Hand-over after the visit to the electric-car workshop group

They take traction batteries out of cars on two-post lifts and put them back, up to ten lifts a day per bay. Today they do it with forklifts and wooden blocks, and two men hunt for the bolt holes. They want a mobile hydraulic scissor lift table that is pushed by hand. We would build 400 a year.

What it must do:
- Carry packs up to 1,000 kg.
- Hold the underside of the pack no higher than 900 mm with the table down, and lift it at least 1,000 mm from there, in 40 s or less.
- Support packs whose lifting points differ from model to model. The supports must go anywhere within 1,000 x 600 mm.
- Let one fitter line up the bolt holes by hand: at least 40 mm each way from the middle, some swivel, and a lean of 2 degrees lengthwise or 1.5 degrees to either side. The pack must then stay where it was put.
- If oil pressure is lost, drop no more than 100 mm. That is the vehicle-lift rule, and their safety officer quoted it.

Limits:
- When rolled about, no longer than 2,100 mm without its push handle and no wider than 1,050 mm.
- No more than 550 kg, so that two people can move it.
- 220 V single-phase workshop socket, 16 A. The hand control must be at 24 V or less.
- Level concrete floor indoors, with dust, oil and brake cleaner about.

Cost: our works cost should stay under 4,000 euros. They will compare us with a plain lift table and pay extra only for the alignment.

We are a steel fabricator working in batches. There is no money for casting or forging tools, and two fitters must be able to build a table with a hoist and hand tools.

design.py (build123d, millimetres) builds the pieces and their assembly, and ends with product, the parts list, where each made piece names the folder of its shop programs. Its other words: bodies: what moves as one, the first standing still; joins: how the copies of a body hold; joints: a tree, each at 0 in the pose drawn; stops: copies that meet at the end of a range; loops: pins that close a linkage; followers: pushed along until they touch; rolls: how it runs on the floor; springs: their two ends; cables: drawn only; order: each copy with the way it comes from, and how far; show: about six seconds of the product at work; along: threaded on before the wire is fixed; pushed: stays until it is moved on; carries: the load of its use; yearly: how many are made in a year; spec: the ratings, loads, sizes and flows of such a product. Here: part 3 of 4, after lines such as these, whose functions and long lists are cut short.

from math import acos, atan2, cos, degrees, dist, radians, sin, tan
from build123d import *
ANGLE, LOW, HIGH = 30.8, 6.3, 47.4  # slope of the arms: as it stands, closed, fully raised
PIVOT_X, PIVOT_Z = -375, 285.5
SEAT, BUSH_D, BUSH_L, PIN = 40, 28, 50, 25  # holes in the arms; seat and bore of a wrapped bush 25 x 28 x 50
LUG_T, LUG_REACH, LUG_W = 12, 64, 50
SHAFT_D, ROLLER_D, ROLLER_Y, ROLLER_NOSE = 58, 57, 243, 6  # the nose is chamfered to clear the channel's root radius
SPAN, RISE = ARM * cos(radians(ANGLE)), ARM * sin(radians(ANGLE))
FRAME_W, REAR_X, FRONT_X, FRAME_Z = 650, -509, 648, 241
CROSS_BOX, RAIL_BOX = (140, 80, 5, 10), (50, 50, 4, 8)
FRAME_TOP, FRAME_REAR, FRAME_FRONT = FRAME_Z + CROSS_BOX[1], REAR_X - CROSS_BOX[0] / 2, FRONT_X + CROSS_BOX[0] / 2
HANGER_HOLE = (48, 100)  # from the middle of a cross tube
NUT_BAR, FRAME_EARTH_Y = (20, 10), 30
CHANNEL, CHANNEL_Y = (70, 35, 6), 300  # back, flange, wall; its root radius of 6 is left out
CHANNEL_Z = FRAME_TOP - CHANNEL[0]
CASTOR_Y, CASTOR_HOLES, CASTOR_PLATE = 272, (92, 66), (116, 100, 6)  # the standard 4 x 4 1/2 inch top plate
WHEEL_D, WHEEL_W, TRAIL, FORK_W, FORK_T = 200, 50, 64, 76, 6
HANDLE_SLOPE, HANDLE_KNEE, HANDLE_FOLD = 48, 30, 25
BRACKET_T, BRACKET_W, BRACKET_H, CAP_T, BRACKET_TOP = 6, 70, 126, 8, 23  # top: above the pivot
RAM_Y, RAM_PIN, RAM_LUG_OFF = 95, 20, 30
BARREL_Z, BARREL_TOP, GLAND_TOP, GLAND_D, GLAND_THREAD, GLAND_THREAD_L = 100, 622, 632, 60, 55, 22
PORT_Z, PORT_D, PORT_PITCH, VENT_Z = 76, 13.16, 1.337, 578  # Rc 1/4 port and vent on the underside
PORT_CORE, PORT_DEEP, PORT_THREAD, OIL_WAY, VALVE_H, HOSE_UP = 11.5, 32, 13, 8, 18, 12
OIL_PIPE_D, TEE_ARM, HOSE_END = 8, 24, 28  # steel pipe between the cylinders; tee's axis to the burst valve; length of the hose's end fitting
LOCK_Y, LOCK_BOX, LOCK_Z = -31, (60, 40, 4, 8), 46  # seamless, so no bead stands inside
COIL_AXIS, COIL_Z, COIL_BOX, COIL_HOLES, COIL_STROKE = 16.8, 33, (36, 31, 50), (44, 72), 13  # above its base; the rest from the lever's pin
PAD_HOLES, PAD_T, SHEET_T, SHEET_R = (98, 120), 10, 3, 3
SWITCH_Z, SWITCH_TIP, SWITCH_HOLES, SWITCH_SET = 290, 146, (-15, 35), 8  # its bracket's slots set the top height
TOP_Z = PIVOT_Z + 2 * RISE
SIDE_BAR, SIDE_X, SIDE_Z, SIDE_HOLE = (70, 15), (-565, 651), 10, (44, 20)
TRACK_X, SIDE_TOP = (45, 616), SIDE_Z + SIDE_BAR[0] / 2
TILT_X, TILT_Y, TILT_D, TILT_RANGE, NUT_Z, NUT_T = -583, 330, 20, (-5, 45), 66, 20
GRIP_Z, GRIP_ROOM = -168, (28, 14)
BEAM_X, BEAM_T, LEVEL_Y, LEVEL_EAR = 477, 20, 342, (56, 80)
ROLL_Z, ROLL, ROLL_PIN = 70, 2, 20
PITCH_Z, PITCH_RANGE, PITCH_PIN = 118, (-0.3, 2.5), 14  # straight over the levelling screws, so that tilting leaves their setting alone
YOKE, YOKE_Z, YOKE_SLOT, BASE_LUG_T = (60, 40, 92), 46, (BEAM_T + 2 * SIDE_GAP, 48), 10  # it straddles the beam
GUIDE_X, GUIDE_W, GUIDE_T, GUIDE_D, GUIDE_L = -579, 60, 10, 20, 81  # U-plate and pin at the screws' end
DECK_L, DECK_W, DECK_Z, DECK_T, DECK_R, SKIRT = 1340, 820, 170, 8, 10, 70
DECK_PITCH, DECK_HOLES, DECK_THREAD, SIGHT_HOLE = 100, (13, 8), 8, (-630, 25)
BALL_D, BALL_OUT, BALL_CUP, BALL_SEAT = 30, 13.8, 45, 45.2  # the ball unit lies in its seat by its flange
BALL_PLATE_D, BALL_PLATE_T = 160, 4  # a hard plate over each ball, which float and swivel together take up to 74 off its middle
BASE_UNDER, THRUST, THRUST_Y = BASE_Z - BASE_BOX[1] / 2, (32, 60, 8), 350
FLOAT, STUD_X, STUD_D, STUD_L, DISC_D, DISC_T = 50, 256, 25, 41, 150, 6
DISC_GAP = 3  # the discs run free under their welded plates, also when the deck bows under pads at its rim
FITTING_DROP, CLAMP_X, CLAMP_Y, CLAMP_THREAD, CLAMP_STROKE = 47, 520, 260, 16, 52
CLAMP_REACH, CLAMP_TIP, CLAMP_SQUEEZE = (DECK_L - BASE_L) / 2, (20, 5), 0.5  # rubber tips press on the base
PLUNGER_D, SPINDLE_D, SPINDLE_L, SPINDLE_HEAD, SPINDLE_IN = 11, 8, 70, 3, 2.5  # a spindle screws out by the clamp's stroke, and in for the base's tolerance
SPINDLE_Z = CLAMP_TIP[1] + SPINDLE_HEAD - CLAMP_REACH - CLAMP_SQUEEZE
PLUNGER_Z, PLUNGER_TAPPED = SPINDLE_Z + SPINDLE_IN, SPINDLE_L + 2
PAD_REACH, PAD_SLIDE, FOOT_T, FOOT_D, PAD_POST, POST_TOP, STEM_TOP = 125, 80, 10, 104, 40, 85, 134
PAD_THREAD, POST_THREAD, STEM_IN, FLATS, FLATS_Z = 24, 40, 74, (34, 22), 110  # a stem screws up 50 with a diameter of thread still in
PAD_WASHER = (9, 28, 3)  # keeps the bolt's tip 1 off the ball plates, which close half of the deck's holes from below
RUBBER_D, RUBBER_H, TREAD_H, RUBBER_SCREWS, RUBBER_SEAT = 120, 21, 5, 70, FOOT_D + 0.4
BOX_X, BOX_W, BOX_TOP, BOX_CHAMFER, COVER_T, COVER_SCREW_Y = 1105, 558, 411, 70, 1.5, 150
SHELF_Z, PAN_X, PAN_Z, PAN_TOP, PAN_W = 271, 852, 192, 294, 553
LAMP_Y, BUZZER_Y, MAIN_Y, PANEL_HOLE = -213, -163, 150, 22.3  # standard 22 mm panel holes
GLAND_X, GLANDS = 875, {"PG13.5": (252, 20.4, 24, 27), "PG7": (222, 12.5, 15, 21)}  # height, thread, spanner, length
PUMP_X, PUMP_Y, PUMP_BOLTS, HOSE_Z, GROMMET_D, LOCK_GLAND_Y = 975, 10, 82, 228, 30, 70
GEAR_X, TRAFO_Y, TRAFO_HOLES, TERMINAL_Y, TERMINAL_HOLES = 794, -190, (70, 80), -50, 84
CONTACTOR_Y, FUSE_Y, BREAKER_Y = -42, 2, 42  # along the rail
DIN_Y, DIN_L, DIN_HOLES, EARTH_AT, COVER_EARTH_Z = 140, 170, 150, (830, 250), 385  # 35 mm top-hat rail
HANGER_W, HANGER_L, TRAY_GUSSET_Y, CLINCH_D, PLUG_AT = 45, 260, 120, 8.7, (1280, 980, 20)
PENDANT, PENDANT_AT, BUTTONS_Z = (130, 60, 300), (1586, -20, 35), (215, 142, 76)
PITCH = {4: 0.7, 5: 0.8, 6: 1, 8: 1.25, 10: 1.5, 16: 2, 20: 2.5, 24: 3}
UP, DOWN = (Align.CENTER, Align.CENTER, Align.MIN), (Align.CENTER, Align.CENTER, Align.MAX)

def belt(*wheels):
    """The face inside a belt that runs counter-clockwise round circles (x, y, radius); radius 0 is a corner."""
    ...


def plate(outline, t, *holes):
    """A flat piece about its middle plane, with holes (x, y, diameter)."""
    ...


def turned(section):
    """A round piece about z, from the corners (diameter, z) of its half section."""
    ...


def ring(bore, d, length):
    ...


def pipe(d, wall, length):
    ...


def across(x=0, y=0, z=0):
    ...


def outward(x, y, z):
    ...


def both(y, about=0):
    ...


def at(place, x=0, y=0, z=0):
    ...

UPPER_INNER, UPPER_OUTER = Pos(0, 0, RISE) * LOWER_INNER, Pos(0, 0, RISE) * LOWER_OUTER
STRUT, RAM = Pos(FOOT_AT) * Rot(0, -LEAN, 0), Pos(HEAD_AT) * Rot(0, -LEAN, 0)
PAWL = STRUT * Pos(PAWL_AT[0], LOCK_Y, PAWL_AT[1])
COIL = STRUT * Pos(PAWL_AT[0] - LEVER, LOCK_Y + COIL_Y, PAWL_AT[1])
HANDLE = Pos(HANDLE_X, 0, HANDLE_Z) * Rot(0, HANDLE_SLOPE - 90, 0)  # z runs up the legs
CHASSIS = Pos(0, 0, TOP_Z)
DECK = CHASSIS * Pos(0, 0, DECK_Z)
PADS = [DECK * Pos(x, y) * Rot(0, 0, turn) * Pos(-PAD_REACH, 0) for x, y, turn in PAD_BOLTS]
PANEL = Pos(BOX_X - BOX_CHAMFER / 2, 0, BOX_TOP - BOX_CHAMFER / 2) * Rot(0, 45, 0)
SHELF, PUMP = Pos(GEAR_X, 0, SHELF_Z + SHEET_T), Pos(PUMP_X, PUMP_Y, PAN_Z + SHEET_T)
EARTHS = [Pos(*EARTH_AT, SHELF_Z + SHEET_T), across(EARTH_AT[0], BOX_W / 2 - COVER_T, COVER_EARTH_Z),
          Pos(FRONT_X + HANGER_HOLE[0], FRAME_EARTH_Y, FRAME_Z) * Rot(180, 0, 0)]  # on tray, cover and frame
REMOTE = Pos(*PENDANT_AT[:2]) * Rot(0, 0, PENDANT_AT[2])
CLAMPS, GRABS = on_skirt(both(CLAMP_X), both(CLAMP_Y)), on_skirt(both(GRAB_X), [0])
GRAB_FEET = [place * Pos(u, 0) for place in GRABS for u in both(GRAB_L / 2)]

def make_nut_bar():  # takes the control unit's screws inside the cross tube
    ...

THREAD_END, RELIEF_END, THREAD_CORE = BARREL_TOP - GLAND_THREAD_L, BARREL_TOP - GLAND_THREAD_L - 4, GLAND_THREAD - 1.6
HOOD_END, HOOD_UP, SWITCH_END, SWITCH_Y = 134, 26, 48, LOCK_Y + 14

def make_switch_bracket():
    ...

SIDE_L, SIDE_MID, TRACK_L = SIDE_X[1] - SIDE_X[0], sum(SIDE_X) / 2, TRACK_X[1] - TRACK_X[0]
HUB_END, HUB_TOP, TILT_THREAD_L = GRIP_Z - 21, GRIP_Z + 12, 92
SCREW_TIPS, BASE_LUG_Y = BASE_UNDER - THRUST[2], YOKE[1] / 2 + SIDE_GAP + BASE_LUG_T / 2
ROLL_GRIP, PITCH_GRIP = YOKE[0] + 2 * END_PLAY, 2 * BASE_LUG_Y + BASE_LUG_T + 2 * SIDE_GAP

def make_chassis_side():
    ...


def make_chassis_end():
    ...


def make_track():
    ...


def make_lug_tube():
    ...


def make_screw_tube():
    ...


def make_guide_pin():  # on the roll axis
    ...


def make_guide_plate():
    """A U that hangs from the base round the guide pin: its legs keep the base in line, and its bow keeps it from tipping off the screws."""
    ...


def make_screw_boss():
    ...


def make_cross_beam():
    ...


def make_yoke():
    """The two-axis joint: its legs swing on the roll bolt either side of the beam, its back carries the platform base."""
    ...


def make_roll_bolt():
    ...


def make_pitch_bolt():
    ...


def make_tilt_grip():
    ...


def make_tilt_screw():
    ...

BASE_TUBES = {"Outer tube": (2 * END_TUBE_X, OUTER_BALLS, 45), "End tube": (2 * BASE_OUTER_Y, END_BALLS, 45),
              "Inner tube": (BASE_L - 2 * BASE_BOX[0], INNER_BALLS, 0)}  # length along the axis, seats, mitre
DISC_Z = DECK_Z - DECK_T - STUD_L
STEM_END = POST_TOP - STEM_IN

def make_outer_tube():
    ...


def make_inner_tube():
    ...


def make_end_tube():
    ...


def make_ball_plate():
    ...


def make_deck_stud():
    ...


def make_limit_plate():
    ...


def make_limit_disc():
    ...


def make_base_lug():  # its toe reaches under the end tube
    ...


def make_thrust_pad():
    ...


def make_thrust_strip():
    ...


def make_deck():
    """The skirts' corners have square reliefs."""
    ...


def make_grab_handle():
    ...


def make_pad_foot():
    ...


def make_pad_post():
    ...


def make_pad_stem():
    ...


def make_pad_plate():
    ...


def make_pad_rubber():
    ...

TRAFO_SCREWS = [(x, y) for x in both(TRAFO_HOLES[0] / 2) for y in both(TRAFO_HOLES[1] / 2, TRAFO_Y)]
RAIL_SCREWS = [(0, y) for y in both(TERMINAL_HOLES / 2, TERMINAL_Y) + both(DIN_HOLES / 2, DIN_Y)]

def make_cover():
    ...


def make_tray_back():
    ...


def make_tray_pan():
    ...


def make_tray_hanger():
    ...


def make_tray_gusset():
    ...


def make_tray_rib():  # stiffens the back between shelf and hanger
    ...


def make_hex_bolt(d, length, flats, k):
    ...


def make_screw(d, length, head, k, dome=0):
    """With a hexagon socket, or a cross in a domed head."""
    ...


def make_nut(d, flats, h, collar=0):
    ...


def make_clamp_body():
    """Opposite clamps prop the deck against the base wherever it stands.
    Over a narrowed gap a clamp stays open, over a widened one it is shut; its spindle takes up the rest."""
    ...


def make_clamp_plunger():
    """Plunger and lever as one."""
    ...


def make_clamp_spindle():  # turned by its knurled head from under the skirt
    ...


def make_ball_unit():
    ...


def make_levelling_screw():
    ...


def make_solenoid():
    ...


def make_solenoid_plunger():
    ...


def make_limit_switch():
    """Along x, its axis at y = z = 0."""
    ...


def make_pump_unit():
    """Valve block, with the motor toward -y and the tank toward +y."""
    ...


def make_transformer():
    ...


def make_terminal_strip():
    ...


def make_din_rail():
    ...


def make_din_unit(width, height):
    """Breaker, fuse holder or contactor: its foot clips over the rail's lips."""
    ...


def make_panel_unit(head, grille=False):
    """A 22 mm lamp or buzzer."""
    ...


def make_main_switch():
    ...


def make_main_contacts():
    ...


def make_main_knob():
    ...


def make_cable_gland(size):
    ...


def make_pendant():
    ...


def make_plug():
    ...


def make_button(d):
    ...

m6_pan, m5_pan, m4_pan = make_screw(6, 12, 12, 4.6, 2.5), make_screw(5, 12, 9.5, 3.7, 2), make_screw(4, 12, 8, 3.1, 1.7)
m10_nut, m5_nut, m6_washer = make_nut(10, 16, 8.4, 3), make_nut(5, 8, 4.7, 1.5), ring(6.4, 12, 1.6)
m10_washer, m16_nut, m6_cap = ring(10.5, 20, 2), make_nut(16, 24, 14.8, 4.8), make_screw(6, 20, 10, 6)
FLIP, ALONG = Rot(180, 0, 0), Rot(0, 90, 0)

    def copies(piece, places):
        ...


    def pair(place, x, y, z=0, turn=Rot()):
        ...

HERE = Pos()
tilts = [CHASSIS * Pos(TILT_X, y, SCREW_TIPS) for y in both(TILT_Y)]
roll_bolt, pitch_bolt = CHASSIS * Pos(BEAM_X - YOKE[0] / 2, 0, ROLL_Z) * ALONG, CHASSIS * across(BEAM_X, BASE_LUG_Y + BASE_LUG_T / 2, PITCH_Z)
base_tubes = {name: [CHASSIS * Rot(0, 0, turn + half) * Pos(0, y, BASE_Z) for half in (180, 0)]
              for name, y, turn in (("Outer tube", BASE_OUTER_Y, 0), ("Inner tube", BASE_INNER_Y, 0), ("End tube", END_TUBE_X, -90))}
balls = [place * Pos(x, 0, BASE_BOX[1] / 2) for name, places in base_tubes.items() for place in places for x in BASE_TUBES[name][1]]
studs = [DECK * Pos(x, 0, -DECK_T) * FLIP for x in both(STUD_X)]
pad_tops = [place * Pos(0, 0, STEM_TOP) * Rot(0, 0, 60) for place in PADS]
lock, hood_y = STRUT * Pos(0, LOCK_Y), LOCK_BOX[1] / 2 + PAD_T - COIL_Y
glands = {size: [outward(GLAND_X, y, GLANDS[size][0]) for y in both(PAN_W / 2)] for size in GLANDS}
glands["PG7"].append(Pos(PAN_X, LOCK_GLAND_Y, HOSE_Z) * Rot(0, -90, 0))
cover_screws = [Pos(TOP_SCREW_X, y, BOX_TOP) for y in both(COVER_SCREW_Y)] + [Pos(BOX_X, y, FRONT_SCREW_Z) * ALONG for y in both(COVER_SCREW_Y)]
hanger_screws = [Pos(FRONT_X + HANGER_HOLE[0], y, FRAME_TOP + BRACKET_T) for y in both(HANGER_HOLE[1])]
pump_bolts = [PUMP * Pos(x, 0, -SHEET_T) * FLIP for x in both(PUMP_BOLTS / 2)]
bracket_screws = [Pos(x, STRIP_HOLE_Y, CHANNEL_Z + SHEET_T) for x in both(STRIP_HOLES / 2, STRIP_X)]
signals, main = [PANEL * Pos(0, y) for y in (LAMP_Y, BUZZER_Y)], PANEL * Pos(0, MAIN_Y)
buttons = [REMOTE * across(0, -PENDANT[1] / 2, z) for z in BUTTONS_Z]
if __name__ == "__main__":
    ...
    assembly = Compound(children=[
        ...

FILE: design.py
        *copies(make_screw(4, 8, 8, 3.1, 1.7), [COIL * across(0, hood_y, z) for z in COIL_HOLES]),  # Solenoid screw
        COIL * make_solenoid(),  # Solenoid-1
        COIL * make_solenoid_plunger(),  # Solenoid plunger-1
        COIL * Pos(0, 0, 13) * ring(13, 14.6, COIL_Z - 13),  # Plunger spring-1
        COIL * across() * pipe(4, 0.8, 12),  # Plunger pin-1

        Pos(SWITCH_END, SWITCH_Y, CHANNEL_Z) * Rot(0, -90, 0) * make_switch_bracket(),  # Switch bracket-1
        *copies(m6_washer, bracket_screws),  # Bracket washer
        *copies(m6_pan, [p * Pos(0, 0, 1.6) for p in bracket_screws]),  # Bracket screw
        *copies(make_screw(5, 8, 9.5, 3.7, 2), [Pos(x, SWITCH_Y + SHEET_T, SWITCH_Z) * Rot(-90, 0, 0) for x in SWITCH_HOLES]),  # Switch screw
        Pos(0, LOCK_Y, SWITCH_Z) * make_limit_switch(),  # Limit switch-1

        Pos(SWITCH_TIP, LOCK_Y, SWITCH_Z) * ALONG * turned([(0, -58), (8, -58), (8, -2), (4, 0), (0, 0)]),  # Switch plunger-1
        *copies(make_chassis_side(), pair(CHASSIS, SIDE_MID, CHANNEL_Y + SIDE_BAR[1] / 2, SIDE_Z)),  # Chassis side
        CHASSIS * Pos(SIDE_X[1] - SIDE_BAR[1] / 2 - 3, 0, SIDE_Z) * Rot(0, 0, 90) * across() * make_chassis_end(),  # Chassis end-1
        *copies(make_track(), [CHASSIS * outward(sum(TRACK_X) / 2, y, ROLLER_D / 2 + CHANNEL[2] - CHANNEL[0] / 2) * FLIP for y in both(CHANNEL_Y)]),  # Track
        CHASSIS * Pos(PIVOT_X - LUG_REACH - RAIL_BOX[0] / 2, 0) * Rot(0, 0, 90) * make_lug_tube(),  # Lug tube-1
        CHASSIS * Pos(SIDE_X[0] + RAIL_BOX[0] / 2, 0, SIDE_TOP + RAIL_BOX[1] / 2) * Rot(0, 0, 90) * across() * make_screw_tube(),  # Screw tube-1
        CHASSIS * Pos(SIDE_X[0] + RAIL_BOX[0] + 5 - GUIDE_L, 0, ROLL_Z) * ALONG * make_guide_pin(),  # Guide pin-1
        *copies(make_screw_boss(), [CHASSIS * Pos(TILT_X, y, NUT_Z + NUT_T / 2) for y in both(TILT_Y)]),  # Screw boss
        CHASSIS * Pos(BEAM_X, 0) * Rot(0, 0, 90) * across() * make_cross_beam(),  # Cross beam-1
        *copies(make_tilt_screw(), tilts),  # Tilt screw
        *copies(make_tilt_grip(), [p * Pos(0, 0, GRIP_Z) * Rot(0, turn, 0) for p in tilts for turn in (-90, 90)]),  # Tilt grip
        *copies(make_levelling_screw(), [CHASSIS * Pos(BEAM_X, y, SCREW_TIPS) for y in both(LEVEL_Y)]),  # Levelling screw
        CHASSIS * Pos(BEAM_X, 0, YOKE_Z) * make_yoke(),  # Yoke-1
        roll_bolt * make_roll_bolt(),  # Roll bolt-1
        roll_bolt * Pos(0, 0, ROLL_GRIP) * ring(17, 30, 3),  # Roll washer-1
        roll_bolt * Pos(0, 0, ROLL_GRIP + 3) * m16_nut,  # Roll nut-1
        pitch_bolt * make_pitch_bolt(),  # Pitch bolt-1
        pitch_bolt * Pos(0, 0, PITCH_GRIP) * m10_washer,  # Pitch washer-1
        pitch_bolt * Pos(0, 0, PITCH_GRIP + 2) * m10_nut,  # Pitch nut-1
        *copies(make_outer_tube(), base_tubes["Outer tube"]),  # Outer tube
        *copies(make_inner_tube(), base_tubes["Inner tube"]),  # Inner tube
        *copies(make_end_tube(), base_tubes["End tube"]),  # End tube
        *copies(make_limit_plate(), [CHASSIS * Pos(x, 0, DISC_Z + DISC_GAP + DISC_T / 2) for x in both(STUD_X)]),  # Limit plate
        *copies(make_base_lug(), pair(CHASSIS, BEAM_X, BASE_LUG_Y, PITCH_Z)),  # Base lug
        *copies(make_thrust_pad(), [CHASSIS * Pos(BEAM_X, y, BASE_UNDER - THRUST[2] / 2) for y in both(THRUST_Y - THRUST[1] / 2)]),  # Thrust pad
        CHASSIS * Pos(TILT_X, 0, BASE_UNDER - THRUST[2] / 2) * make_thrust_strip(),  # Thrust strip-1
        CHASSIS * Pos(GUIDE_X, 0) * Rot(0, 0, 90) * across() * make_guide_plate(),  # Guide plate-1
        *copies(make_ball_unit(), balls),  # Ball unit
        DECK * make_deck(),  # Deck-1
        *copies(make_ball_plate(), [p * Pos(0, 0, BALL_OUT + BALL_PLATE_T / 2) for p in balls]),  # Ball plate
        *copies(make_deck_stud(), studs),  # Deck stud
        *copies(make_limit_disc(), [p * Pos(0, 0, STUD_L + DISC_T / 2) for p in studs]),  # Limit disc
        *copies(m16_nut, [p * Pos(0, 0, STUD_L + DISC_T) for p in studs]),  # Disc nut
        *copies(make_grab_handle(), [DECK * p * Pos(0, 0, 1.6) for p in GRABS]),  # Grab handle
        *copies(m6_washer, [DECK * p for p in GRAB_FEET]),  # Grab washer
        *copies(m6_cap, [DECK * p * Pos(0, 0, -DECK_T) * FLIP for p in GRAB_FEET]),  # Grab screw
        *copies(make_clamp_body(), [DECK * p for p in CLAMPS]),  # Clamp body
        *copies(make_clamp_plunger(), [DECK * p for p in CLAMPS]),  # Clamp plunger
        *copies(make_clamp_spindle(), [DECK * p * Pos(0, 0, SPINDLE_Z) for p in CLAMPS]),  # Clamp spindle
        *copies(Cylinder(CLAMP_TIP[0] / 2, CLAMP_TIP[1], align=UP), [DECK * p * Pos(0, 0, -CLAMP_REACH - CLAMP_SQUEEZE) for p in CLAMPS]),  # Clamp tip
        *copies(make_nut(CLAMP_THREAD, 24, 8), [DECK * p * Pos(0, 0, -DECK_T) * FLIP for p in CLAMPS]),  # Clamp nut
        *copies(make_pad_foot(), [p * Pos(0, 0, FOOT_T / 2) for p in PADS]),  # Pad foot
        *copies(make_pad_post(), PADS),  # Pad post
        *copies(make_pad_stem(), [p * Rot(0, 0, turn) for p, turn in zip(PADS, (80, -80, -90, 90, 100, -100))]),  # Pad stem
        *copies(make_pad_plate(), [p * Pos(0, 0, FOOT_T / 2) for p in pad_tops]),  # Pad plate
        *copies(make_pad_rubber(), pad_tops),  # Pad rubber
        *copies(m6_pan, [p * Pos(x, 0, RUBBER_H - 6) for p in pad_tops for x in both(RUBBER_SCREWS / 2)]),  # Rubber screw
        *copies(ring(*PAD_WASHER), [p * Pos(PAD_REACH, 0, FOOT_T) for p in PADS]),  # Pad washer
        *copies(make_hex_bolt(DECK_THREAD, 20, 13, 5.3), [p * Pos(PAD_REACH, 0, FOOT_T + PAD_WASHER[2]) for p in PADS]),  # Pad bolt
        make_tray_back(),  # Tray back-1
        make_tray_pan(),  # Tray pan-1
        Pos(FRAME_FRONT - HANGER_W / 2, 0, FRAME_TOP + BRACKET_T / 2) * make_tray_hanger(),  # Tray hanger-1
        *copies(make_tray_gusset(), pair(HERE, FRAME_FRONT, TRAY_GUSSET_Y, SHELF_Z)),  # Tray gusset
        *copies(make_tray_rib(), pair(HERE, FRAME_FRONT + SHEET_T, TRAY_GUSSET_Y, SHELF_Z + SHEET_T)),  # Tray rib
        Pos(FRONT_X + HANGER_HOLE[0], 0, FRAME_TOP - CROSS_BOX[2] - NUT_BAR[1] / 2) * make_nut_bar(),  # Nut bar-1
        *copies(m10_washer, hanger_screws),  # Hanger washer
        *copies(make_screw(10, 25, 16, 10), [p * Pos(0, 0, 2) for p in hanger_screws]),  # Hanger screw
        PUMP * make_pump_unit(),  # Pump unit-1
        *copies(m10_washer, pump_bolts),  # Pump washer
        *copies(make_hex_bolt(10, 20, 16, 6.4), [p * Pos(0, 0, 2) for p in pump_bolts]),  # Pump bolt
        Pos(PAN_X, PUMP_Y, HOSE_Z) * ALONG * turned([(22, -2), (35, -2), (35, 0), (GROMMET_D, 0), (GROMMET_D, SHEET_T), (35, SHEET_T), (35, 5), (22, 5)]),  # Grommet-1
        SHELF * Pos(0, TRAFO_Y) * make_transformer(),  # Transformer-1
        *copies(m5_pan, [SHELF * Pos(x, y, 2) for x, y in TRAFO_SCREWS]),  # Transformer screw
        *copies(m5_nut, [SHELF * Pos(x, y, -SHEET_T) * FLIP for x, y in TRAFO_SCREWS]),  # Transformer nut
        SHELF * Pos(0, TERMINAL_Y) * make_terminal_strip(),  # Terminal strip-1
        SHELF * Pos(0, DIN_Y) * make_din_rail(),  # Top-hat rail-1
        *copies(m4_pan, [SHELF * Pos(x, y, z) for (x, y), z in zip(RAIL_SCREWS, (3, 3, 1, 1))]),  # Rail screw
        *copies(make_nut(4, 7, 3.2, 1.8), [SHELF * Pos(x, y, -SHEET_T) * FLIP for x, y in RAIL_SCREWS]),  # Rail nut
        SHELF * Pos(0, DIN_Y + CONTACTOR_Y) * make_din_unit(45, 85),  # Contactor-1
        SHELF * Pos(0, DIN_Y + FUSE_Y) * make_din_unit(36, 65),  # Fuse holder-1
        SHELF * Pos(0, DIN_Y + BREAKER_Y) * make_din_unit(36, 75),  # Breaker-1
        *copies(plate(belt((0, 0, 5), (0, -14, 2.5)), 1, (0, 0, 5.3)), [p * Pos(0, 0, 0.5) for p in EARTHS]),  # Earth tag
        *copies(m5_pan, [EARTHS[0] * Pos(0, 0, 1), EARTHS[1] * Pos(0, 0, -COVER_T) * FLIP, EARTHS[2] * Pos(0, 0, 1)]),  # Earth screw
        *copies(m5_nut, [EARTHS[0] * Pos(0, 0, -SHEET_T) * FLIP, EARTHS[1] * Pos(0, 0, 1)]),  # Earth nut
        *copies(make_cable_gland("PG13.5"), glands["PG13.5"]),  # Large gland
        *copies(make_nut(20.4, 27, 6), [p * Pos(0, 0, -SHEET_T) * FLIP for p in glands["PG13.5"]]),  # Large gland nut
        *copies(make_cable_gland("PG7"), glands["PG7"]),  # Small gland
        *copies(make_nut(12.5, 18, 5), [p * Pos(0, 0, -SHEET_T) * FLIP for p in glands["PG7"]]),  # Small gland nut
        make_cover(),  # Cover-1
        *copies(turned([(6, -0.9), (CLINCH_D, -0.9), (CLINCH_D, 0), (11, 0), (11, 4), (6, 4)]), [p * Pos(0, 0, -COVER_T - SHEET_T) * FLIP for p in cover_screws]),  # Cover nut
        *copies(m6_pan, cover_screws),  # Cover screw
        signals[0] * make_panel_unit(29),  # Lamp-1
        signals[1] * make_panel_unit(29, grille=True),  # Buzzer-1
        *copies(ring(22, 29, 5), [p * Pos(0, 0, -COVER_T) * FLIP for p in signals]),  # Panel nut
        main * make_main_switch(),  # Main switch-1
        main * Pos(0, 0, -COVER_T) * make_main_contacts(),  # Main contacts-1
        main * Pos(0, 0, 12) * make_main_knob(),  # Main knob-1
        REMOTE * make_pendant(),  # Pendant-1
        Pos(PLUG_AT) * Rot(90, 0, 0) * make_plug(),  # Plug-1
        buttons[0] * make_button(70),  # Stop button-1
        buttons[1] * make_button(39.9),  # Up button-1
        buttons[2] * make_button(39.9),  # Down button-1
    ])


# ---------------------------------------------------------------- Product
def n(name, first=1, last=None, step=1):
    """Names of copies: n("Boss", 3) is Boss-3, n("Boss", 1, 6) all from 1 to 6. Odd numbers are on the near side."""
    return [f"{name}-{k}" for k in range(first, (last or first) + 1, step)]


def two(*names):
    return [copy for name in names for copy in n(name, 1, 2)]


def one(k, *names):
    return [f"{name}-{k}" for name in names]


def join(kind, these, those):
    """Joins two lists copy by copy; the shorter one is repeated."""
    return [[these[k % len(these)], those[k % len(those)], kind] for k in range(max(len(these), len(those)))]


def made(material, finish, *names, **more):
    return {name: {"folder": name.lower().replace(" ", "_"), "material": material, "finish": finish, **more} for name in names}


def bought(what, material, finish, **more):
    return {"bought": what, "material": material, "finish": finish, **more}


def thread(male, d, pitch, start, end):
    ends = [p if isinstance(p, tuple) else (0, 0, p) for p in (start, end)]
    return {"male": male, "d": d, "pitch": pitch, "from": ends[0], "to": ends[1]}


def put(copies, way=None, travel=100, **more):
    return {"put": copies, **({"from": way, "travel": travel} if way else {}), **more}


def sides(copies, inward=False, travel=60):
    """Near copies come from the near side, far ones from the far side; or both from the middle."""
    return [put(copies[k::2], [0, sign * (-1 if inward else 1), 0], travel) for k, sign in enumerate((-1, 1))]


def group(name, steps, way=None, travel=100, **more):
    return [{"group": name, "steps": steps}, put(["@" + name], way, travel, **more)]


def way(place, x=0, y=0, z=0):
    return tuple((place * Pos(x, y, z)).position - place.position)


def joint(name, kind, on, place, axis, **more):
    return {"name": name, "type": kind, "on": on, "moves": name, "at": place, "axis": axis, **more}


X, Y, Z, BACK, NEAR, BELOW = (1, 0, 0), (0, 1, 0), (0, 0, 1), (-1, 0, 0), (0, -1, 0), (0, 0, -1)
S235, S355, C45, ALLOY = "mild steel S235", "structural steel S355", "steel C45", "alloy steel 42CrMo4"  # the last two as quenched and tempered bar
PAINT, ZINC, BLACK = "light grey paint", "zinc steel", "black plastic"
SWIVEL = "heavy-duty swivel castor 200 x 50 PU with brake and foot guard, 600 kg"
FIXED = "heavy-duty fixed castor 200 x 50 PU with foot guard, 600 kg"
CLAMP = f"push-pull toggle clamp, M16 x 1.5 nose, stroke {CLAMP_STROKE}, plunger tapped M{SPINDLE_D}, locks past centre both shut and open, holds 3 kN"

SPINDLE = f"clamp spindle M{SPINDLE_D} x {SPINDLE_L} with knurled head and bonded rubber tip {CLAMP_TIP[0]} x {CLAMP_TIP[1]}"
SOLENOID = f"pull solenoid 24 V DC 20 W with return spring and two leads, stroke {COIL_STROKE}"
LIMIT = "limit switch IP65 with sprung rod plunger, normally closed, 24 V 3 A"
MAIN = "main switch 16 A 230 V, 2-pole, 0-1, plate 48 x 48"
STATION = "pendant station 24 V IP65: emergency stop, interlocked up and down buttons"
UP_STRUT, OFF_STRUT, OFF_PANEL = way(STRUT, z=1), way(STRUT, x=-1), way(PANEL, z=1)

pieces = {
    **made(S355, PAINT, "Cross tube", "Near channel", "Far channel", "Rail", "Pivot lug", "Arm", "Ram arm", "Roller arm", "Boss", "Inner pipe", "Outer pipe",
           "Roller stub", "Foot lug", "Lock anchor", "Head lug", "Shared lug", "Ram gusset", "Barrel", "Cylinder foot", "Lock housing", "Lock foot",
           "Lock lug", "Pawl lug", "Coil pad", "Chassis side", "Chassis end", "Track", "Lug tube", "Screw tube", "Screw boss", "Cross beam",
           "Outer tube", "Inner tube", "End tube", "Base lug", "Handle eye", "Spring peg", "Bracket back", "Bracket cheek", "Bracket cap",
           "Guide pin", "Guide plate"),
    **made(S235, PAINT, "Spring anchor", "Cross strip", "Bracket gusset", "Push handle",
           "Arm post", "Shaft post", "Limit plate", "Thrust pad", "Deck", "Deck stud", "Tray back", "Tray pan", "Tray hanger", "Tray gusset", "Tray rib"),
    **made(S235, ZINC, "Nut bar", "Piston washer", "Pawl lever", "Solenoid hood", "Switch bracket", "Limit disc",
           "Grab handle", "Pad foot", "Pad post", "Pad stem", "Pad plate"),
    **made(S355, ZINC, "Yoke"),
    **made(C45, ZINC, "Roller", "Guide sleeve", "Tilt screw", "Tilt grip"), **made(C45, "chrome", "Axle", "Pivot pin"),
    **made(ALLOY, PAINT, "Roller shaft", "Ram bar"), **made(ALLOY, ZINC, "Hinge pin", "Pawl shaft"),
    **made(ALLOY, "blackened steel", "Ram axle", "Roll bolt", "Pitch bolt", "Toothed bar"),
    **made("wear steel 450 HB", "blackened steel", "Pawl"),
    **made("wear steel 450 HB", PAINT, "Thrust strip", "Ball plate"),
    **made("hardened shaft steel", "chrome", "Rod"),
    **made(C45, "steel", "Piston"),
    **made("steel DC01", PAINT, "Cover"),
    **made("rubber NBR", "black rubber", "Pad rubber"),
    **made("spring steel", "blackened steel", "Handle spring"),

    # Screws without a lock nut have threadlocker, but for the pad bolts and cover screws
    **{name: {"bought": size} for size, names in {
        "ISO4017 M10x30": ["Castor bolt"], "ISO4017 M10x20": ["Pump bolt"], "ISO4017 M8x20": ["Pad bolt"], "ISO4035 M16x1.5": ["Clamp nut"], "CLINCH M6": ["Cover nut"],
        "ISO7089 M10": ["Castor washer", "Pitch washer", "Hanger washer", "Pump washer"], "ISO7089 M16": ["Roll washer"], "ISO7089 M6": ["Grab washer", "Bracket washer"],
        "ISO7040 M20": ["Axle nut"], "ISO7040 M16": ["Roll nut", "Disc nut"], "ISO7040 M10": ["Pitch nut", "Castor nut"],
        "ISO7040 M5": ["Transformer nut", "Earth nut", "Hose clip nut"], "ISO10511 M4": ["Rail nut"], "ISO4762 M10x25": ["Hanger screw"], "ISO4762 M8x12": ["Hood screw"],
        "ISO4762 M6x20": ["Piston screw", "Pawl screw", "Grab screw"], "ISO7045 M6x12": ["Rubber screw", "Bracket screw", "Cover screw"],
        "ISO7045 M5x12": ["Transformer screw", "Earth screw"], "ISO7045 M5x8": ["Switch screw"], "ISO7045 M4x12": ["Rail screw"], "ISO7045 M4x8": ["Solenoid screw"],
        "ORING 25.5x2.5": ["Piston O-ring"]}.items() for name in names},
    "Castor plate": bought(SWIVEL, "steel", ZINC), "Swivel fork": bought(SWIVEL, "steel", ZINC), "Brake pedal": bought(SWIVEL, "steel", ZINC, grams=200),
    "Swivel wheel": bought(SWIVEL, "polyurethane on cast iron", "dark grey plastic", grams=3500),
    "Fixed fork": bought(FIXED, "steel", ZINC), "Fixed wheel": bought(FIXED, "polyurethane on cast iron", "dark grey plastic", grams=3500),
    "Bush": bought("wrapped composite bush 25 x 28 x 50", "mild steel strip with sintered bronze and PTFE lining", "tin-plated steel"),
    "Axle washer": bought("washer 21 x 44 x 3", "steel", ZINC), "Pad washer": bought("extra large washer ISO 7094, 9 x 28 x 3", "steel", ZINC),
    "Stop ring": bought("round wire snap ring DIN 7993 A 40", "spring steel", "blackened steel", flexible=True),
    "Pivot circlip": bought("circlip DIN 471 25 x 1.2", "spring steel", "blackened steel"),
    "Ram circlip": bought("circlip DIN 471 20 x 1.2", "spring steel", "blackened steel"),
    "Hinge circlip": bought("circlip DIN 471 14 x 1", "spring steel", "blackened steel"),
    "Rod ring": bought("split guide ring 40 x 43 x 10", "PTFE", "brown plastic", flexible=True),
    "Piston ring": bought("split guide ring 47 x 50 x 10", "PTFE", "brown plastic", flexible=True),
    "Wiper": bought("press-in rod wiper 40 x 50 x 5", "rubber NBR", "black rubber"),
    "Piston seal": bought("piston U-cup 50 x 40 x 7, polyurethane 93 Shore A, 400 bar", "polyurethane rubber AU", "blue rubber"),
    "Vent": bought("sintered breather M8 x 1", "brass", "brass", threads=[thread(True, 8, 1, 0, -3)]),
    "Lubricator": bought("straight lubricator M6 x 1", "steel", ZINC, threads=[thread(True, 6, 1, 0, -5.5)]),
    "Port riser": bought("hydraulic extension R 1/4 to G 1/4, 350 bar", "steel", ZINC,
                         threads=[thread(True, PORT_D, PORT_PITCH, 0, -10), thread(False, PORT_D, PORT_PITCH, 18, 6)]),
    "Burst valve": bought("hose burst valve without throttle, shuts fully at 8 l/min, R 1/4 to G 1/4, 350 bar", "steel", ZINC,
                          threads=[thread(True, PORT_D, PORT_PITCH, 0, -10), thread(False, PORT_D, PORT_PITCH, 18, 6)]),
    "Tee": bought("hydraulic tee G 1/4 with sealing ring, nut for 8 mm pipe and Rc 1/4 branch, 350 bar", "steel", ZINC,
                  threads=[thread(True, PORT_D, PORT_PITCH, 0, -10), thread(False, PORT_D, PORT_PITCH, (-TEE_ARM, 0, HOSE_UP), (12 - TEE_ARM, 0, HOSE_UP))]),
    "Elbow": bought("hydraulic elbow G 1/4 with sealing ring and nut for 8 mm pipe, 350 bar", "steel", ZINC, threads=[thread(True, PORT_D, PORT_PITCH, 0, -10)]),
    "Hose end": bought("crimped hose end G 1/4 with sealing ring, 350 bar", "steel", ZINC, threads=[thread(True, PORT_D, PORT_PITCH, 0, -10)]),
    "Hose stud": bought("flanged M5 stud for capacitor-discharge welding, 12 long, class 4.8", S235, "copper plated steel", threads=[thread(True, 5, PITCH[5], 0, 11)]),
    "Hose clip": bought("rubber-lined retaining clamp DIN 3016-1 for a 13 mm hose, 12 wide, hole 5.3", "steel", ZINC, grams=7.5),
    "Solenoid": bought(SOLENOID, "steel", ZINC, grams=210, threads=[thread(False, 4, 0.7, (0, -COIL_AXIS, z), (0, 6 - COIL_AXIS, z)) for z in COIL_HOLES]),
    "Solenoid plunger": bought(SOLENOID, "steel", "steel"), "Plunger spring": bought(SOLENOID, "spring steel", "steel", grams=1, flexible=True),
    "Plunger pin": bought("spring pin ISO 8752 4 x 12", "spring steel", "blackened steel"),
    "Limit switch": bought(LIMIT, "zinc", "dark grey paint", grams=250, threads=[thread(False, 5, 0.8, (x, 14, 0), (x, 6, 0)) for x in SWITCH_HOLES]),
    "Switch plunger": bought(LIMIT, "steel", "steel"),
    "Levelling screw": bought("knurled thumb screw M10 x 82 with ball end", "steel", "blackened steel", threads=[thread(True, 10, 1.5, -3, -82)]),
    "Ball unit": bought("ball transfer unit, ball 30, cup 45, solid steel housing, 350 kg", "steel", ZINC, grams=360),
    "Clamp body": bought(CLAMP, "steel", ZINC, threads=[thread(True, CLAMP_THREAD, 1.5, 0, -CLAMP_THREAD - 2)]),
    "Clamp plunger": bought(CLAMP, "steel", ZINC, grams=150, threads=[thread(False, SPINDLE_D, PITCH[SPINDLE_D], PLUNGER_Z, PLUNGER_Z + PLUNGER_TAPPED)]),
    "Clamp spindle": bought(SPINDLE, "steel", ZINC, threads=[thread(True, SPINDLE_D, PITCH[SPINDLE_D], 0, SPINDLE_L)]), "Clamp tip": bought(SPINDLE, "rubber NBR", "black rubber"),
    "Pump unit": bought("hydraulic power pack 220 V 0.75 kW, capacitor start, duty S3 15%, with thermal cut-out, 1 cm3/rev, 2 l tank, check valve, relief valve 230 bar, "
                        "24 V lowering valve with hand override and 5 l/min flow control",
                        "aluminium", "dark grey paint", grams=15000, threads=[thread(False, 10, 1.5, (x, 0, 0), (x, 0, 18)) for x in both(PUMP_BOLTS / 2)]),
    "Grommet": bought("rubber grommet for a 30 mm hole, 3 mm panel", "rubber", "black rubber"),
    "Transformer": bought("control transformer with rectifier, 220 V to 24 V DC, 150 VA", "steel", "dark grey paint", grams=2600),
    "Terminal strip": bought("barrier terminal strip, 5 poles, 15 A", "PA6 V0", BLACK),
    "Top-hat rail": bought("top-hat rail EN 60715 35 x 7.5 x 170", "steel", ZINC),
    "Contactor": bought("contactor 9 A 230 V, coil 24 V DC, clip for top-hat rail", "PA6 V0", "grey plastic", grams=320),
    "Fuse holder": bought("fuse holder 2-pole with 1 A and 6 A fuses, clip for top-hat rail", "PA6 V0", "white plastic", grams=120),
    "Breaker": bought("circuit breaker 2-pole C10, 230 V, clip for top-hat rail", "PA6 V0", "white plastic", grams=220),
    "Earth tag": bought("ring terminal M5 for the earth wires", "brass", "tin"),
    **{name: bought(f"cable gland {size} with locknut, nylon, IP68", "PA6", "grey plastic", threads=[thread(male, GLANDS[size][1], pitch, 0, end)])
       for gland, size, pitch in (("Large gland", "PG13.5", 1.41), ("Small gland", "PG7", 1.27)) for name, male, end in ((gland, True, -9), (gland + " nut", False, 5))},
    "Lamp": bought("signal lamp 22 mm, LED, 24 V, screw terminals", "PC", "white plastic", threads=[thread(True, 22, 1.5, 0, -20)]),
    "Buzzer": bought("panel buzzer 22 mm, 24 V, screw terminals", "PC", BLACK, threads=[thread(True, 22, 1.5, 0, -20)]),
    "Panel nut": bought("panel nut M22 x 1.5", "PA6", BLACK, threads=[thread(False, 22, 1.5, 0, 5)]),
    "Main switch": bought(MAIN, "ABS", "yellow plastic", threads=[thread(True, 22, 1, 0, -12)]),
    "Main contacts": bought(MAIN, "PA6 V0", BLACK, threads=[thread(False, 22, 1, 0, -12)]), "Main knob": bought(MAIN, "PA6", "red plastic"),
    "Plug": bought("earthed mains plug 16 A 250 V on a cord 3 x 1.5 mm2", "PVC", BLACK, grams=60),
    "Pendant": bought(STATION, "ABS", "white plastic", grams=500), "Stop button": bought(STATION, "ABS", "red plastic"),
    "Up button": bought(STATION, "ABS", "white plastic"), "Down button": bought(STATION, "ABS", BLACK),
}
for name, threads in {
    "Barrel": [thread(False, GLAND_THREAD, 1.5, BARREL_TOP, THREAD_END)], "Guide sleeve": [thread(True, GLAND_THREAD, 1.5, BARREL_TOP - 20, BARREL_TOP - 3)],
    "Tilt screw": [thread(True, TILT_D, 2.5, 0, -TILT_THREAD_L)], "Screw boss": [thread(False, TILT_D, 2.5, -NUT_T / 2, NUT_T / 2)],
    "Pad post": [thread(False, PAD_THREAD, 3, POST_TOP, POST_TOP - POST_THREAD)], "Pad stem": [thread(True, PAD_THREAD, 3, STEM_END, POST_TOP - 5)],
}.items():
    pieces[name]["threads"] = threads

BUTTONS = ("Stop", "Up", "Down")
BARREL_PARTS = ("Barrel", "Cylinder foot", "Guide sleeve", "Rod ring", "Wiper", "Vent", "Port riser", "Lubricator")
ROD_PARTS = ("Rod", "Stop ring", "Piston", "Piston ring", "Piston seal", "Piston O-ring", "Piston washer", "Piston screw")


def axle_set(first, last):
    return n("Axle", first, last) + n("Axle washer", first, last) + n("Axle nut", first, last)


def bushed(first, last):
    return n("Boss", first, last) + n("Bush", first, last)


bodies = {
    "frame": ["Cross tube-1"],
    "lift": two("Arm", "Arm post") + bushed(1, 6) + ["Inner pipe-1"] + axle_set(1, 2) + axle_set(7, 8),
    "lower outer": two("Roller arm", "Shaft post", "Ram circlip") + bushed(7, 10) + one(1, "Roller shaft", "Lock anchor", "Ram axle") + n("Foot lug", 1, 4),
    "upper inner": bushed(11, 14) + two("Ram arm", "Roller stub", "Ram gusset") + ["Inner pipe-2", "Ram bar-1", "Ram axle-2", "Shared lug-1"] + n("Head lug", 1, 4)
                   + n("Ram circlip", 3, 4) + axle_set(3, 6),
    "upper outer": n("Arm", 3, 4) + n("Arm post", 3, 4) + bushed(15, 20) + ["Outer pipe-1"],
    "chassis": two("Chassis side", "Track", "Screw boss") + one(1, "Chassis end", "Lug tube", "Screw tube", "Guide pin", "Cross beam", "Roll bolt", "Roll washer", "Roll nut")
               + n("Pivot lug", 5, 8) + n("Pivot pin", 3, 4) + n("Pivot circlip", 5, 8),
    **{f"roller {k}": [f"Roller-{k}", f"Bush-{20 + k}"] for k in (1, 2, 3, 4)},
    **{f"barrel {k}": one(k, *BARREL_PARTS) + fittings for k, fittings in ((1, one(1, "Tee", "Burst valve", "Hose end")), (2, ["Elbow-1"]))},
    **{f"ram {k}": one(k, *ROD_PARTS) + [f"Lubricator-{k + 2}"] for k in (1, 2)},
    "lock": one(1, "Lock housing", "Lock foot", "Coil pad", "Solenoid hood", "Solenoid", "Plunger spring") + two("Lock lug", "Pawl lug", "Hood screw", "Solenoid screw"),
    "toothed bar": ["Toothed bar-1"], "pawl": one(1, "Pawl", "Pawl shaft", "Pawl lever", "Pawl screw"), "solenoid": one(1, "Solenoid plunger", "Plunger pin"),
    "limit switch": ["Switch plunger-1"],
    **{f"tilt screw {k}": [f"Tilt screw-{k}"] + n("Tilt grip", 2 * k - 1, 2 * k) for k in (1, 2)},
    **{f"levelling screw {k}": [f"Levelling screw-{k}"] for k in (1, 2)},
    "roll": ["Yoke-1"],
    "pitch": two(*BASE_TUBES, "Limit plate", "Base lug", "Thrust pad") + one(1, "Thrust strip", "Guide plate", "Pitch bolt", "Pitch washer", "Pitch nut") + n("Ball unit", 1, 16),
    "float": ["Deck-1"] + two("Deck stud", "Limit disc", "Disc nut") + n("Grab handle", 1, 6) + n("Grab washer", 1, 12) + n("Grab screw", 1, 12)
                    + n("Clamp body", 1, 8) + n("Clamp nut", 1, 8) + n("Pad washer", 1, 6) + n("Pad bolt", 1, 6) + n("Ball plate", 1, 16),
    **{f"pad {k}": one(k, "Pad foot", "Pad post") for k in range(1, 7)},
    **{f"pad height {k}": one(k, "Pad stem", "Pad plate", "Pad rubber") + n("Rubber screw", 2 * k - 1, 2 * k) for k in range(1, 7)},
    **{f"clamp {k}": one(k, "Clamp plunger") for k in range(1, 9)}, **{f"spindle {k}": one(k, "Clamp spindle", "Clamp tip") for k in range(1, 9)},
    "main switch": ["Main knob-1"], **{f"{name.lower()} button": [f"{name} button-1"] for name in BUTTONS},
    "handle": ["Push handle-1"] + two("Handle eye", "Spring peg", "Hinge pin", "Hinge circlip"),
    **{f"swivel {k}": one(k, "Swivel fork", "Brake pedal") for k in (1, 2)},
    **{f"{kind.lower()} {k}": [f"{kind}-{k}"] for kind in ("Swivel wheel", "Fixed wheel") for k in (1, 2)},
}

CHANNELS = ["Near channel-1", "Far channel-1"]
joins = [
    # MIG fillets, of 6 mm throat on the scissors; the bosses bear in their holes, are held by their faces in the jig, and take a 3 mm leg
    # On the lock a 5 mm leg runs along each pawl lug's foot, up both its ends and round the housing's corner; its other welds have a leg of 3 to 4
    # Barrels have a bevel weld, spring anchors a plug weld; the thin wear plates are stitched on cold with soft low-hydrogen wire, 25 or more from any tapped hole
    *join("weld", CHANNELS, n("Cross tube")), *join("weld", CHANNELS, n("Cross tube", 2)), *join("weld", CHANNELS, n("Cross strip")),
    *join("weld", two("Rail"), n("Cross tube")), *join("weld", two("Rail"), n("Cross tube", 2)), *join("weld", two("Rail"), CHANNELS),
    *join("weld", two("Hose stud"), n("Far channel")),  # their threads are masked for the coating
    *join("weld", two("Spring anchor"), two("Rail")), *join("weld", n("Pivot lug", 1, 4) + two("Bracket back", "Bracket gusset"), n("Cross tube")),
    *join("weld", two("Bracket cheek", "Bracket cap", "Bracket gusset"), two("Bracket back")), *join("weld", two("Bracket cap"), two("Bracket cheek")),
    *join("weld", two("Handle eye", "Spring peg"), n("Push handle")),
    *join("weld", n("Boss", 1, 6) + two("Arm post"), two("Arm")), *join("weld", n("Inner pipe"), two("Arm")),
    *join("weld", n("Boss", 7, 10), two("Roller arm")), *join("weld", two("Roller arm", "Shaft post") + n("Foot lug", 1, 4) + n("Lock anchor"), n("Roller shaft")),
    *join("weld", n("Boss", 11, 14) + two("Roller stub", "Ram gusset"), two("Ram arm")), *join("weld", n("Inner pipe", 2), two("Ram arm")),
    *join("weld", two("Ram gusset") + n("Head lug", 1, 4) + n("Shared lug"), n("Ram bar")),
    *join("weld", n("Boss", 15, 20) + n("Arm post", 3, 4), n("Arm", 3, 4)), *join("weld", n("Outer pipe"), n("Arm", 3, 4)),
    *join("press", n("Bush", 1, 24), n("Boss", 1, 20) + n("Roller", 1, 4)),
    *join("weld", two("Cylinder foot"), two("Barrel")), *join("press", two("Wiper", "Piston seal"), two("Guide sleeve", "Piston")),
    *join("weld", two("Pawl lug") + one(1, "Lock foot", "Coil pad"), n("Lock housing")), *join("weld", two("Lock lug"), n("Lock foot")),
    *join("weld", n("Pawl lever"), n("Pawl shaft")), *join("press", n("Plunger pin"), n("Solenoid plunger")),
    *[j for name in ("Chassis end", "Lug tube", "Screw tube", "Cross beam") for j in join("weld", n(name), two("Chassis side"))],
    *join("weld", two("Track"), two("Chassis side")), *join("weld", n("Pivot lug", 5, 8), n("Lug tube")), *join("weld", two("Screw boss") + n("Guide pin"), n("Screw tube")),
    *join("press", n("Tilt grip", 1, 2), n("Tilt screw")), *join("press", n("Tilt grip", 3, 4), n("Tilt screw", 2)),
    *[j for k in (1, 2) for j in join("weld", two("Outer tube", "Inner tube"), n("End tube", k)) + join("weld", two("Inner tube"), n("Limit plate", k))],
    *join("weld", two("Base lug"), n("End tube", 2)), *join("weld", two("Thrust pad"), two("Outer tube")), *join("weld", n("Thrust strip"), n("End tube")),
    *join("weld", n("Guide plate"), n("Thrust strip")), *join("weld", two("Deck stud") + n("Ball plate", 1, 16), n("Deck")),
    *join("weld", n("Pad post", 1, 6), n("Pad foot", 1, 6)), *join("weld", n("Pad stem", 1, 6), n("Pad plate", 1, 6)),
    *join("weld", two("Tray gusset", "Tray rib") + one(1, "Tray pan", "Tray hanger"), n("Tray back")), *join("weld", two("Tray gusset"), n("Tray pan")),
    *join("press", n("Cover nut", 1, 2), n("Tray back")), *join("press", n("Cover nut", 3, 4), n("Tray pan")),
    *join("clamp", one(1, "Contactor", "Fuse holder", "Breaker"), n("Top-hat rail")),
]

MIDDLE_X, END_X = PIVOT_X + SPAN / 2, PIVOT_X + SPAN
UNCLAMPED = {f"clamp {k}": CLAMP_STROKE for k in range(1, 9)}
SPINDLE_TURNS = [360 * mm / PITCH[SPINDLE_D] for mm in (-SPINDLE_IN, CLAMP_STROKE)]
PROPPED = {f"spindle {k}": 360 * mm / PITCH[SPINDLE_D] for ks, mm in (((1, 2), CLAMP_STROKE - FLOAT), ((5, 6), FLOAT)) for k in ks}
BACKED_OFF, LEVEL_OUT = (360 * mm / PITCH[10] for mm in (THRUST_Y * tan(radians(ROLL)), SCREW_TIPS - SIDE_TOP))
TILT_TURNS = [360 * mm / PITCH[TILT_D] for mm in (-TILT_RANGE[1], SCREW_TIPS - NUT_Z)]
joints = [
    # Oil holds the lift; raised with its load, the table may stand only on a level floor
    # The solenoid is needed only on the way down: going up, the pawl clicks over the teeth
    joint("lift", "hinge", "frame", (PIVOT_X, 0, PIVOT_Z), NEAR, range=[LOW - ANGLE, HIGH - ANGLE], after={"solenoid": COIL_STROKE}, holds_by="load"),
    joint("lower outer", "hinge", "lift", (MIDDLE_X, 0, PIVOT_Z + RISE / 2), Y),
    joint("upper inner", "hinge", "lower outer", (PIVOT_X, 0, PIVOT_Z + RISE), Y),
    joint("upper outer", "hinge", "upper inner", (MIDDLE_X, 0, TOP_Z - RISE / 2), Y),
    joint("chassis", "hinge", "upper outer", (PIVOT_X, 0, TOP_Z), Y),
    *[joint(f"roller {k + 1}", "hinge", ("lower outer", "upper inner")[k // 2], (END_X, both(ROLLER_Y + BUSH_L / 2)[k % 2], (PIVOT_Z, TOP_Z)[k // 2]), Y) for k in range(4)],
    *[j for outer, inner, y in (("barrel 1", "ram 1", -RAM_Y), ("barrel 2", "ram 2", RAM_Y), ("lock", "toothed bar", LOCK_Y))
      for j in (joint(outer, "hinge", "lower outer", at(STRUT, 0, y), Y), joint(inner, "slide", outer, at(STRUT, 0, y, BARREL_TOP), UP_STRUT))],
    joint("solenoid", "slide", "lock", at(COIL), UP_STRUT, range=[0, COIL_STROKE]),
    joint("pawl", "hinge", "lock", at(PAWL), Y, range=[0, 20]),
    joint("limit switch", "slide", "frame", (SWITCH_TIP, LOCK_Y, SWITCH_Z), BACK, range=[0, 6]),
    *[joint(f"tilt screw {k}", "screw", "chassis", at(CHASSIS, TILT_X, y, NUT_Z), BELOW, pitch=PITCH[TILT_D], range=TILT_TURNS, comes_out=True) for k, y in zip((1, 2), both(TILT_Y))],
    *[joint(f"levelling screw {k}", "screw", "chassis", at(CHASSIS, BEAM_X, y, ROLL_Z), BELOW, pitch=PITCH[10], range=[0, LEVEL_OUT], comes_out=True) for k, y in zip((1, 2), both(LEVEL_Y))],
    joint("roll", "hinge", "chassis", at(CHASSIS, BEAM_X, 0, ROLL_Z), X, range=[-ROLL, ROLL], holds_by=["Levelling screw-1", "Thrust pad-1"],
          after={"levelling screw 1": BACKED_OFF, "levelling screw 2": BACKED_OFF}),
    joint("pitch", "hinge", "roll", at(CHASSIS, BEAM_X, 0, PITCH_Z), Y, range=PITCH_RANGE),
    # The deck floats as far lengthwise too
    joint("float", "slide", "pitch", at(DECK), Y, range=[-FLOAT, FLOAT], after=UNCLAMPED, holds_by=["Clamp tip-1", "Outer tube-1"]),
    *[joint(f"pad {k}", "turn-slide", "float", at(p, PAD_REACH), way(p, x=1), about=Z, range={"slide": [0, PAD_SLIDE], "turn": [-180, 180]},
            holds_by=one(k, "Pad washer", "Pad foot")) for k, p in enumerate(PADS, 1)],
    *[joint(f"pad height {k}", "screw", f"pad {k}", at(p, z=POST_TOP), Z, pitch=PITCH[PAD_THREAD], range=[0, 360 * STEM_IN / PITCH[PAD_THREAD]], comes_out=True)
      for k, p in enumerate(PADS, 1)],
    *[joint(f"clamp {k}", "slide", "float", at(DECK * p), way(p, z=1), range=[0, CLAMP_STROKE], holds_by=one(k, "Clamp plunger", "Clamp body")) for k, p in enumerate(CLAMPS, 1)],

    *[joint(f"spindle {k}", "screw", f"clamp {k}", at(DECK * p, z=PLUNGER_Z), way(p, z=-1), pitch=PITCH[SPINDLE_D], range=SPINDLE_TURNS, after={f"clamp {k}": CLAMP_STROKE})
      for k, p in enumerate(CLAMPS, 1)],
    joint("main switch", "hinge", "frame", at(PANEL, 0, MAIN_Y), OFF_PANEL, range=[0, 90]),
    *[joint(f"{name.lower()} button", "slide", "frame", at(REMOTE, 0, -PENDANT[1] / 2, z), way(REMOTE, y=1), range=[0, 2]) for name, z in zip(BUTTONS, BUTTONS_Z)],
    joint("handle", "hinge", "frame", at(HANDLE), NEAR, range=[0, HANDLE_FOLD]),
    *[j for k, y in zip((1, 2), both(CASTOR_Y)) for j in (
        joint(f"swivel {k}", "hinge", "frame", (REAR_X, y, FRAME_Z), Z),
        joint(f"swivel wheel {k}", "hinge", f"swivel {k}", (REAR_X - TRAIL, y, WHEEL_D / 2), Y),
        joint(f"fixed wheel {k}", "hinge", "frame", (FRONT_X, y, WHEEL_D / 2), Y))],
]

loops = [
    {"between": ["frame", "roller 1"], "type": "slot", "at": (END_X, -ROLLER_Y - BUSH_L / 2, PIVOT_Z), "axis": Y, "along": X},
    {"between": ["lift", "upper outer"], "at": (END_X, 0, PIVOT_Z + RISE), "axis": Y},
    {"between": ["chassis", "roller 3"], "type": "slot", "at": (END_X, -ROLLER_Y - BUSH_L / 2, TOP_Z), "axis": Y, "along": X},
    *[{"between": [body, "upper inner"], "at": at(RAM, 0, y), "axis": Y} for body, y in (("ram 1", -RAM_Y), ("ram 2", RAM_Y), ("toothed bar", LOCK_Y))],
]

def scissor_frame(arms, bosses, member, *rest, slid_on=()):
    """The arms are welded onto the cross member, the bosses into the arms."""
    return [put(member), *slid_on, *sides(arms, travel=120), *sides(bosses), *rest]


def pinned(first, out):
    """Two axles, from between the arms; `out` is their way from there."""
    return [*[put(n("Axle", first + k), path=[(0, y, 0), out]) for k, y in enumerate((135, -135))],
            *sides(n("Axle washer", first, first + 1)), *sides(n("Axle nut", first, first + 1))]


def pivoted(first):
    """Two pivot pins, from between the arms; then their four circlips."""
    return [*sides(n("Pivot pin", first, first + 1), True, 100), put(n("Pivot circlip", 2 * first - 1, 2 * first + 2), in_place="opened")]


def ram_axle(k):
    return [put(n("Ram axle", k), NEAR, 420), put(n("Ram circlip", 2 * k - 1, 2 * k), in_place="opened")]


def lugged(member, first):
    """A cross member with its four pivot lugs, which are reamed in line before the sides close the frame."""
    return [put(n(member)), put(n("Pivot lug", first, first + 3), X)]


def cylinder(k):
    piston = [put(n("Piston", k)), put(n("Piston ring", k), in_place="opened"), put(n("Piston seal", k), way(STRUT, z=-1), 20)]
    rod = [put(n("Rod", k)), put(one(k, "Stop ring", "Piston O-ring"), in_place="opened"), *group(f"piston {k}", piston, way(STRUT, z=-1), 40),
           put(n("Piston washer", k), way(STRUT, z=-1), 20), put(n("Piston screw", k), way(STRUT, z=-1), 30)]
    sleeve = [put(n("Guide sleeve", k)), put(n("Rod ring", k), in_place="opened"), put(n("Wiper", k), UP_STRUT, 20)]
    return group(f"cylinder {k}", [
        put(n("Barrel", k)), put(n("Cylinder foot", k), way(STRUT, z=-1), 30), *group(f"rod {k}", rod, UP_STRUT, 360), *group(f"sleeve {k}", sleeve, UP_STRUT, 300),
        put(n("Vent", k), OFF_STRUT, 30), put(n("Lubricator", k), way(STRUT, z=-1), 20), put(n("Lubricator", k + 2), UP_STRUT, 20)], UP_STRUT, 1100)


LOCK_STEPS = [
    put(n("Lock housing")), put(n("Lock foot"), way(STRUT, z=-1)), put(two("Lock lug"), way(STRUT, z=-1)), put(two("Pawl lug"), way(STRUT, x=1)), put(n("Coil pad"), Y),
    put(n("Toothed bar"), UP_STRUT, 420), put(n("Pawl"), way(STRUT, x=1)),
    *group("pawl shaft", [put(n("Pawl shaft")), put(n("Pawl lever"), Y)], Y), put(n("Pawl screw"), way(STRUT, x=1)),
    *group("solenoid unit", [put(n("Solenoid hood")), *group("pinned solenoid", [put(one(1, "Solenoid", "Solenoid plunger", "Plunger spring")), put(n("Plunger pin"), Y)], Y),
                             put(two("Solenoid screw"), NEAR)], OFF_STRUT),
    put(two("Hood screw"), Y)]
TOP_STEPS = [
    put(two("Chassis side")), put(two("Track"), BELOW), *group("lug beam", lugged("Lug tube", 5), Z),
    put(one(1, "Chassis end", "Screw tube", "Cross beam"), Z), put(two("Screw boss") + n("Guide pin"), BACK),
    *group("upper inner frame", scissor_frame(two("Ram arm"), n("Boss", 11, 14), n("Inner pipe", 2), *sides(two("Roller stub")),
           *group("ram bridge", [put(n("Ram bar")), put(n("Shared lug"), way(UPPER_INNER, x=1)), put(n("Head lug", 1, 4), way(UPPER_INNER, x=1)),
                                 *sides(two("Ram gusset"))], way(UPPER_INNER, z=1)),
           *sides(n("Bush", 11, 14)), *group("upper rollers", [put(n("Roller", 3)), put(n("Bush", 23), NEAR)], NEAR),
           *group("far upper roller", [put(n("Roller", 4)), put(n("Bush", 24), Y)], Y)), path=[(-SPAN / 2 - 10, 0, 0), (0, 0, -700)]),
    *group("upper outer frame", scissor_frame(n("Arm", 3, 4), n("Boss", 15, 20), n("Outer pipe"), put(n("Arm post", 3, 4), BELOW), *sides(n("Bush", 15, 20))),
           path=[(0, 0, -90), (-1200, 0, 0)]),
    *pivoted(3), *pinned(3, (0, 0, -300))]
PAD_STEPS = [step for k in range(1, 7) for step in group(f"support {k}", [
    put(n("Pad foot", k)), put(n("Pad post", k), Z), *group(f"pad head {k}", [put(n("Pad stem", k)), put(n("Pad plate", k), Z)], Z),
    put(n("Pad rubber", k), Z), put(n("Rubber screw", 2 * k - 1, 2 * k), Z)], Z)]
TRAY_STEPS = [
    put(n("Tray back")), put(n("Tray pan"), BELOW), put(two("Tray gusset"), BELOW), put(two("Tray rib"), X), put(n("Tray hanger"), BACK),
    put(n("Cover nut", 1, 2), BELOW, 30), put(n("Cover nut", 3, 4), BACK, 30), put(n("Grommet"), BACK), put(n("Small gland", 3), BACK), put(n("Small gland nut", 3), X),
    *sides(two("Large gland", "Small gland")), *sides(two("Large gland nut", "Small gland nut"), True),
    put(n("Pump unit"), Z, 300), put(two("Pump washer"), BELOW), put(two("Pump bolt"), BELOW), put(one(1, "Transformer", "Terminal strip", "Top-hat rail", "Earth tag"), Z, 200),
    put(n("Transformer screw", 1, 4) + n("Rail screw", 1, 4) + n("Earth screw"), Z, 200), put(n("Transformer nut", 1, 4) + n("Rail nut", 1, 4) + n("Earth nut"), BELOW),
    put(one(1, "Contactor", "Fuse holder", "Breaker"), Y, 250)]
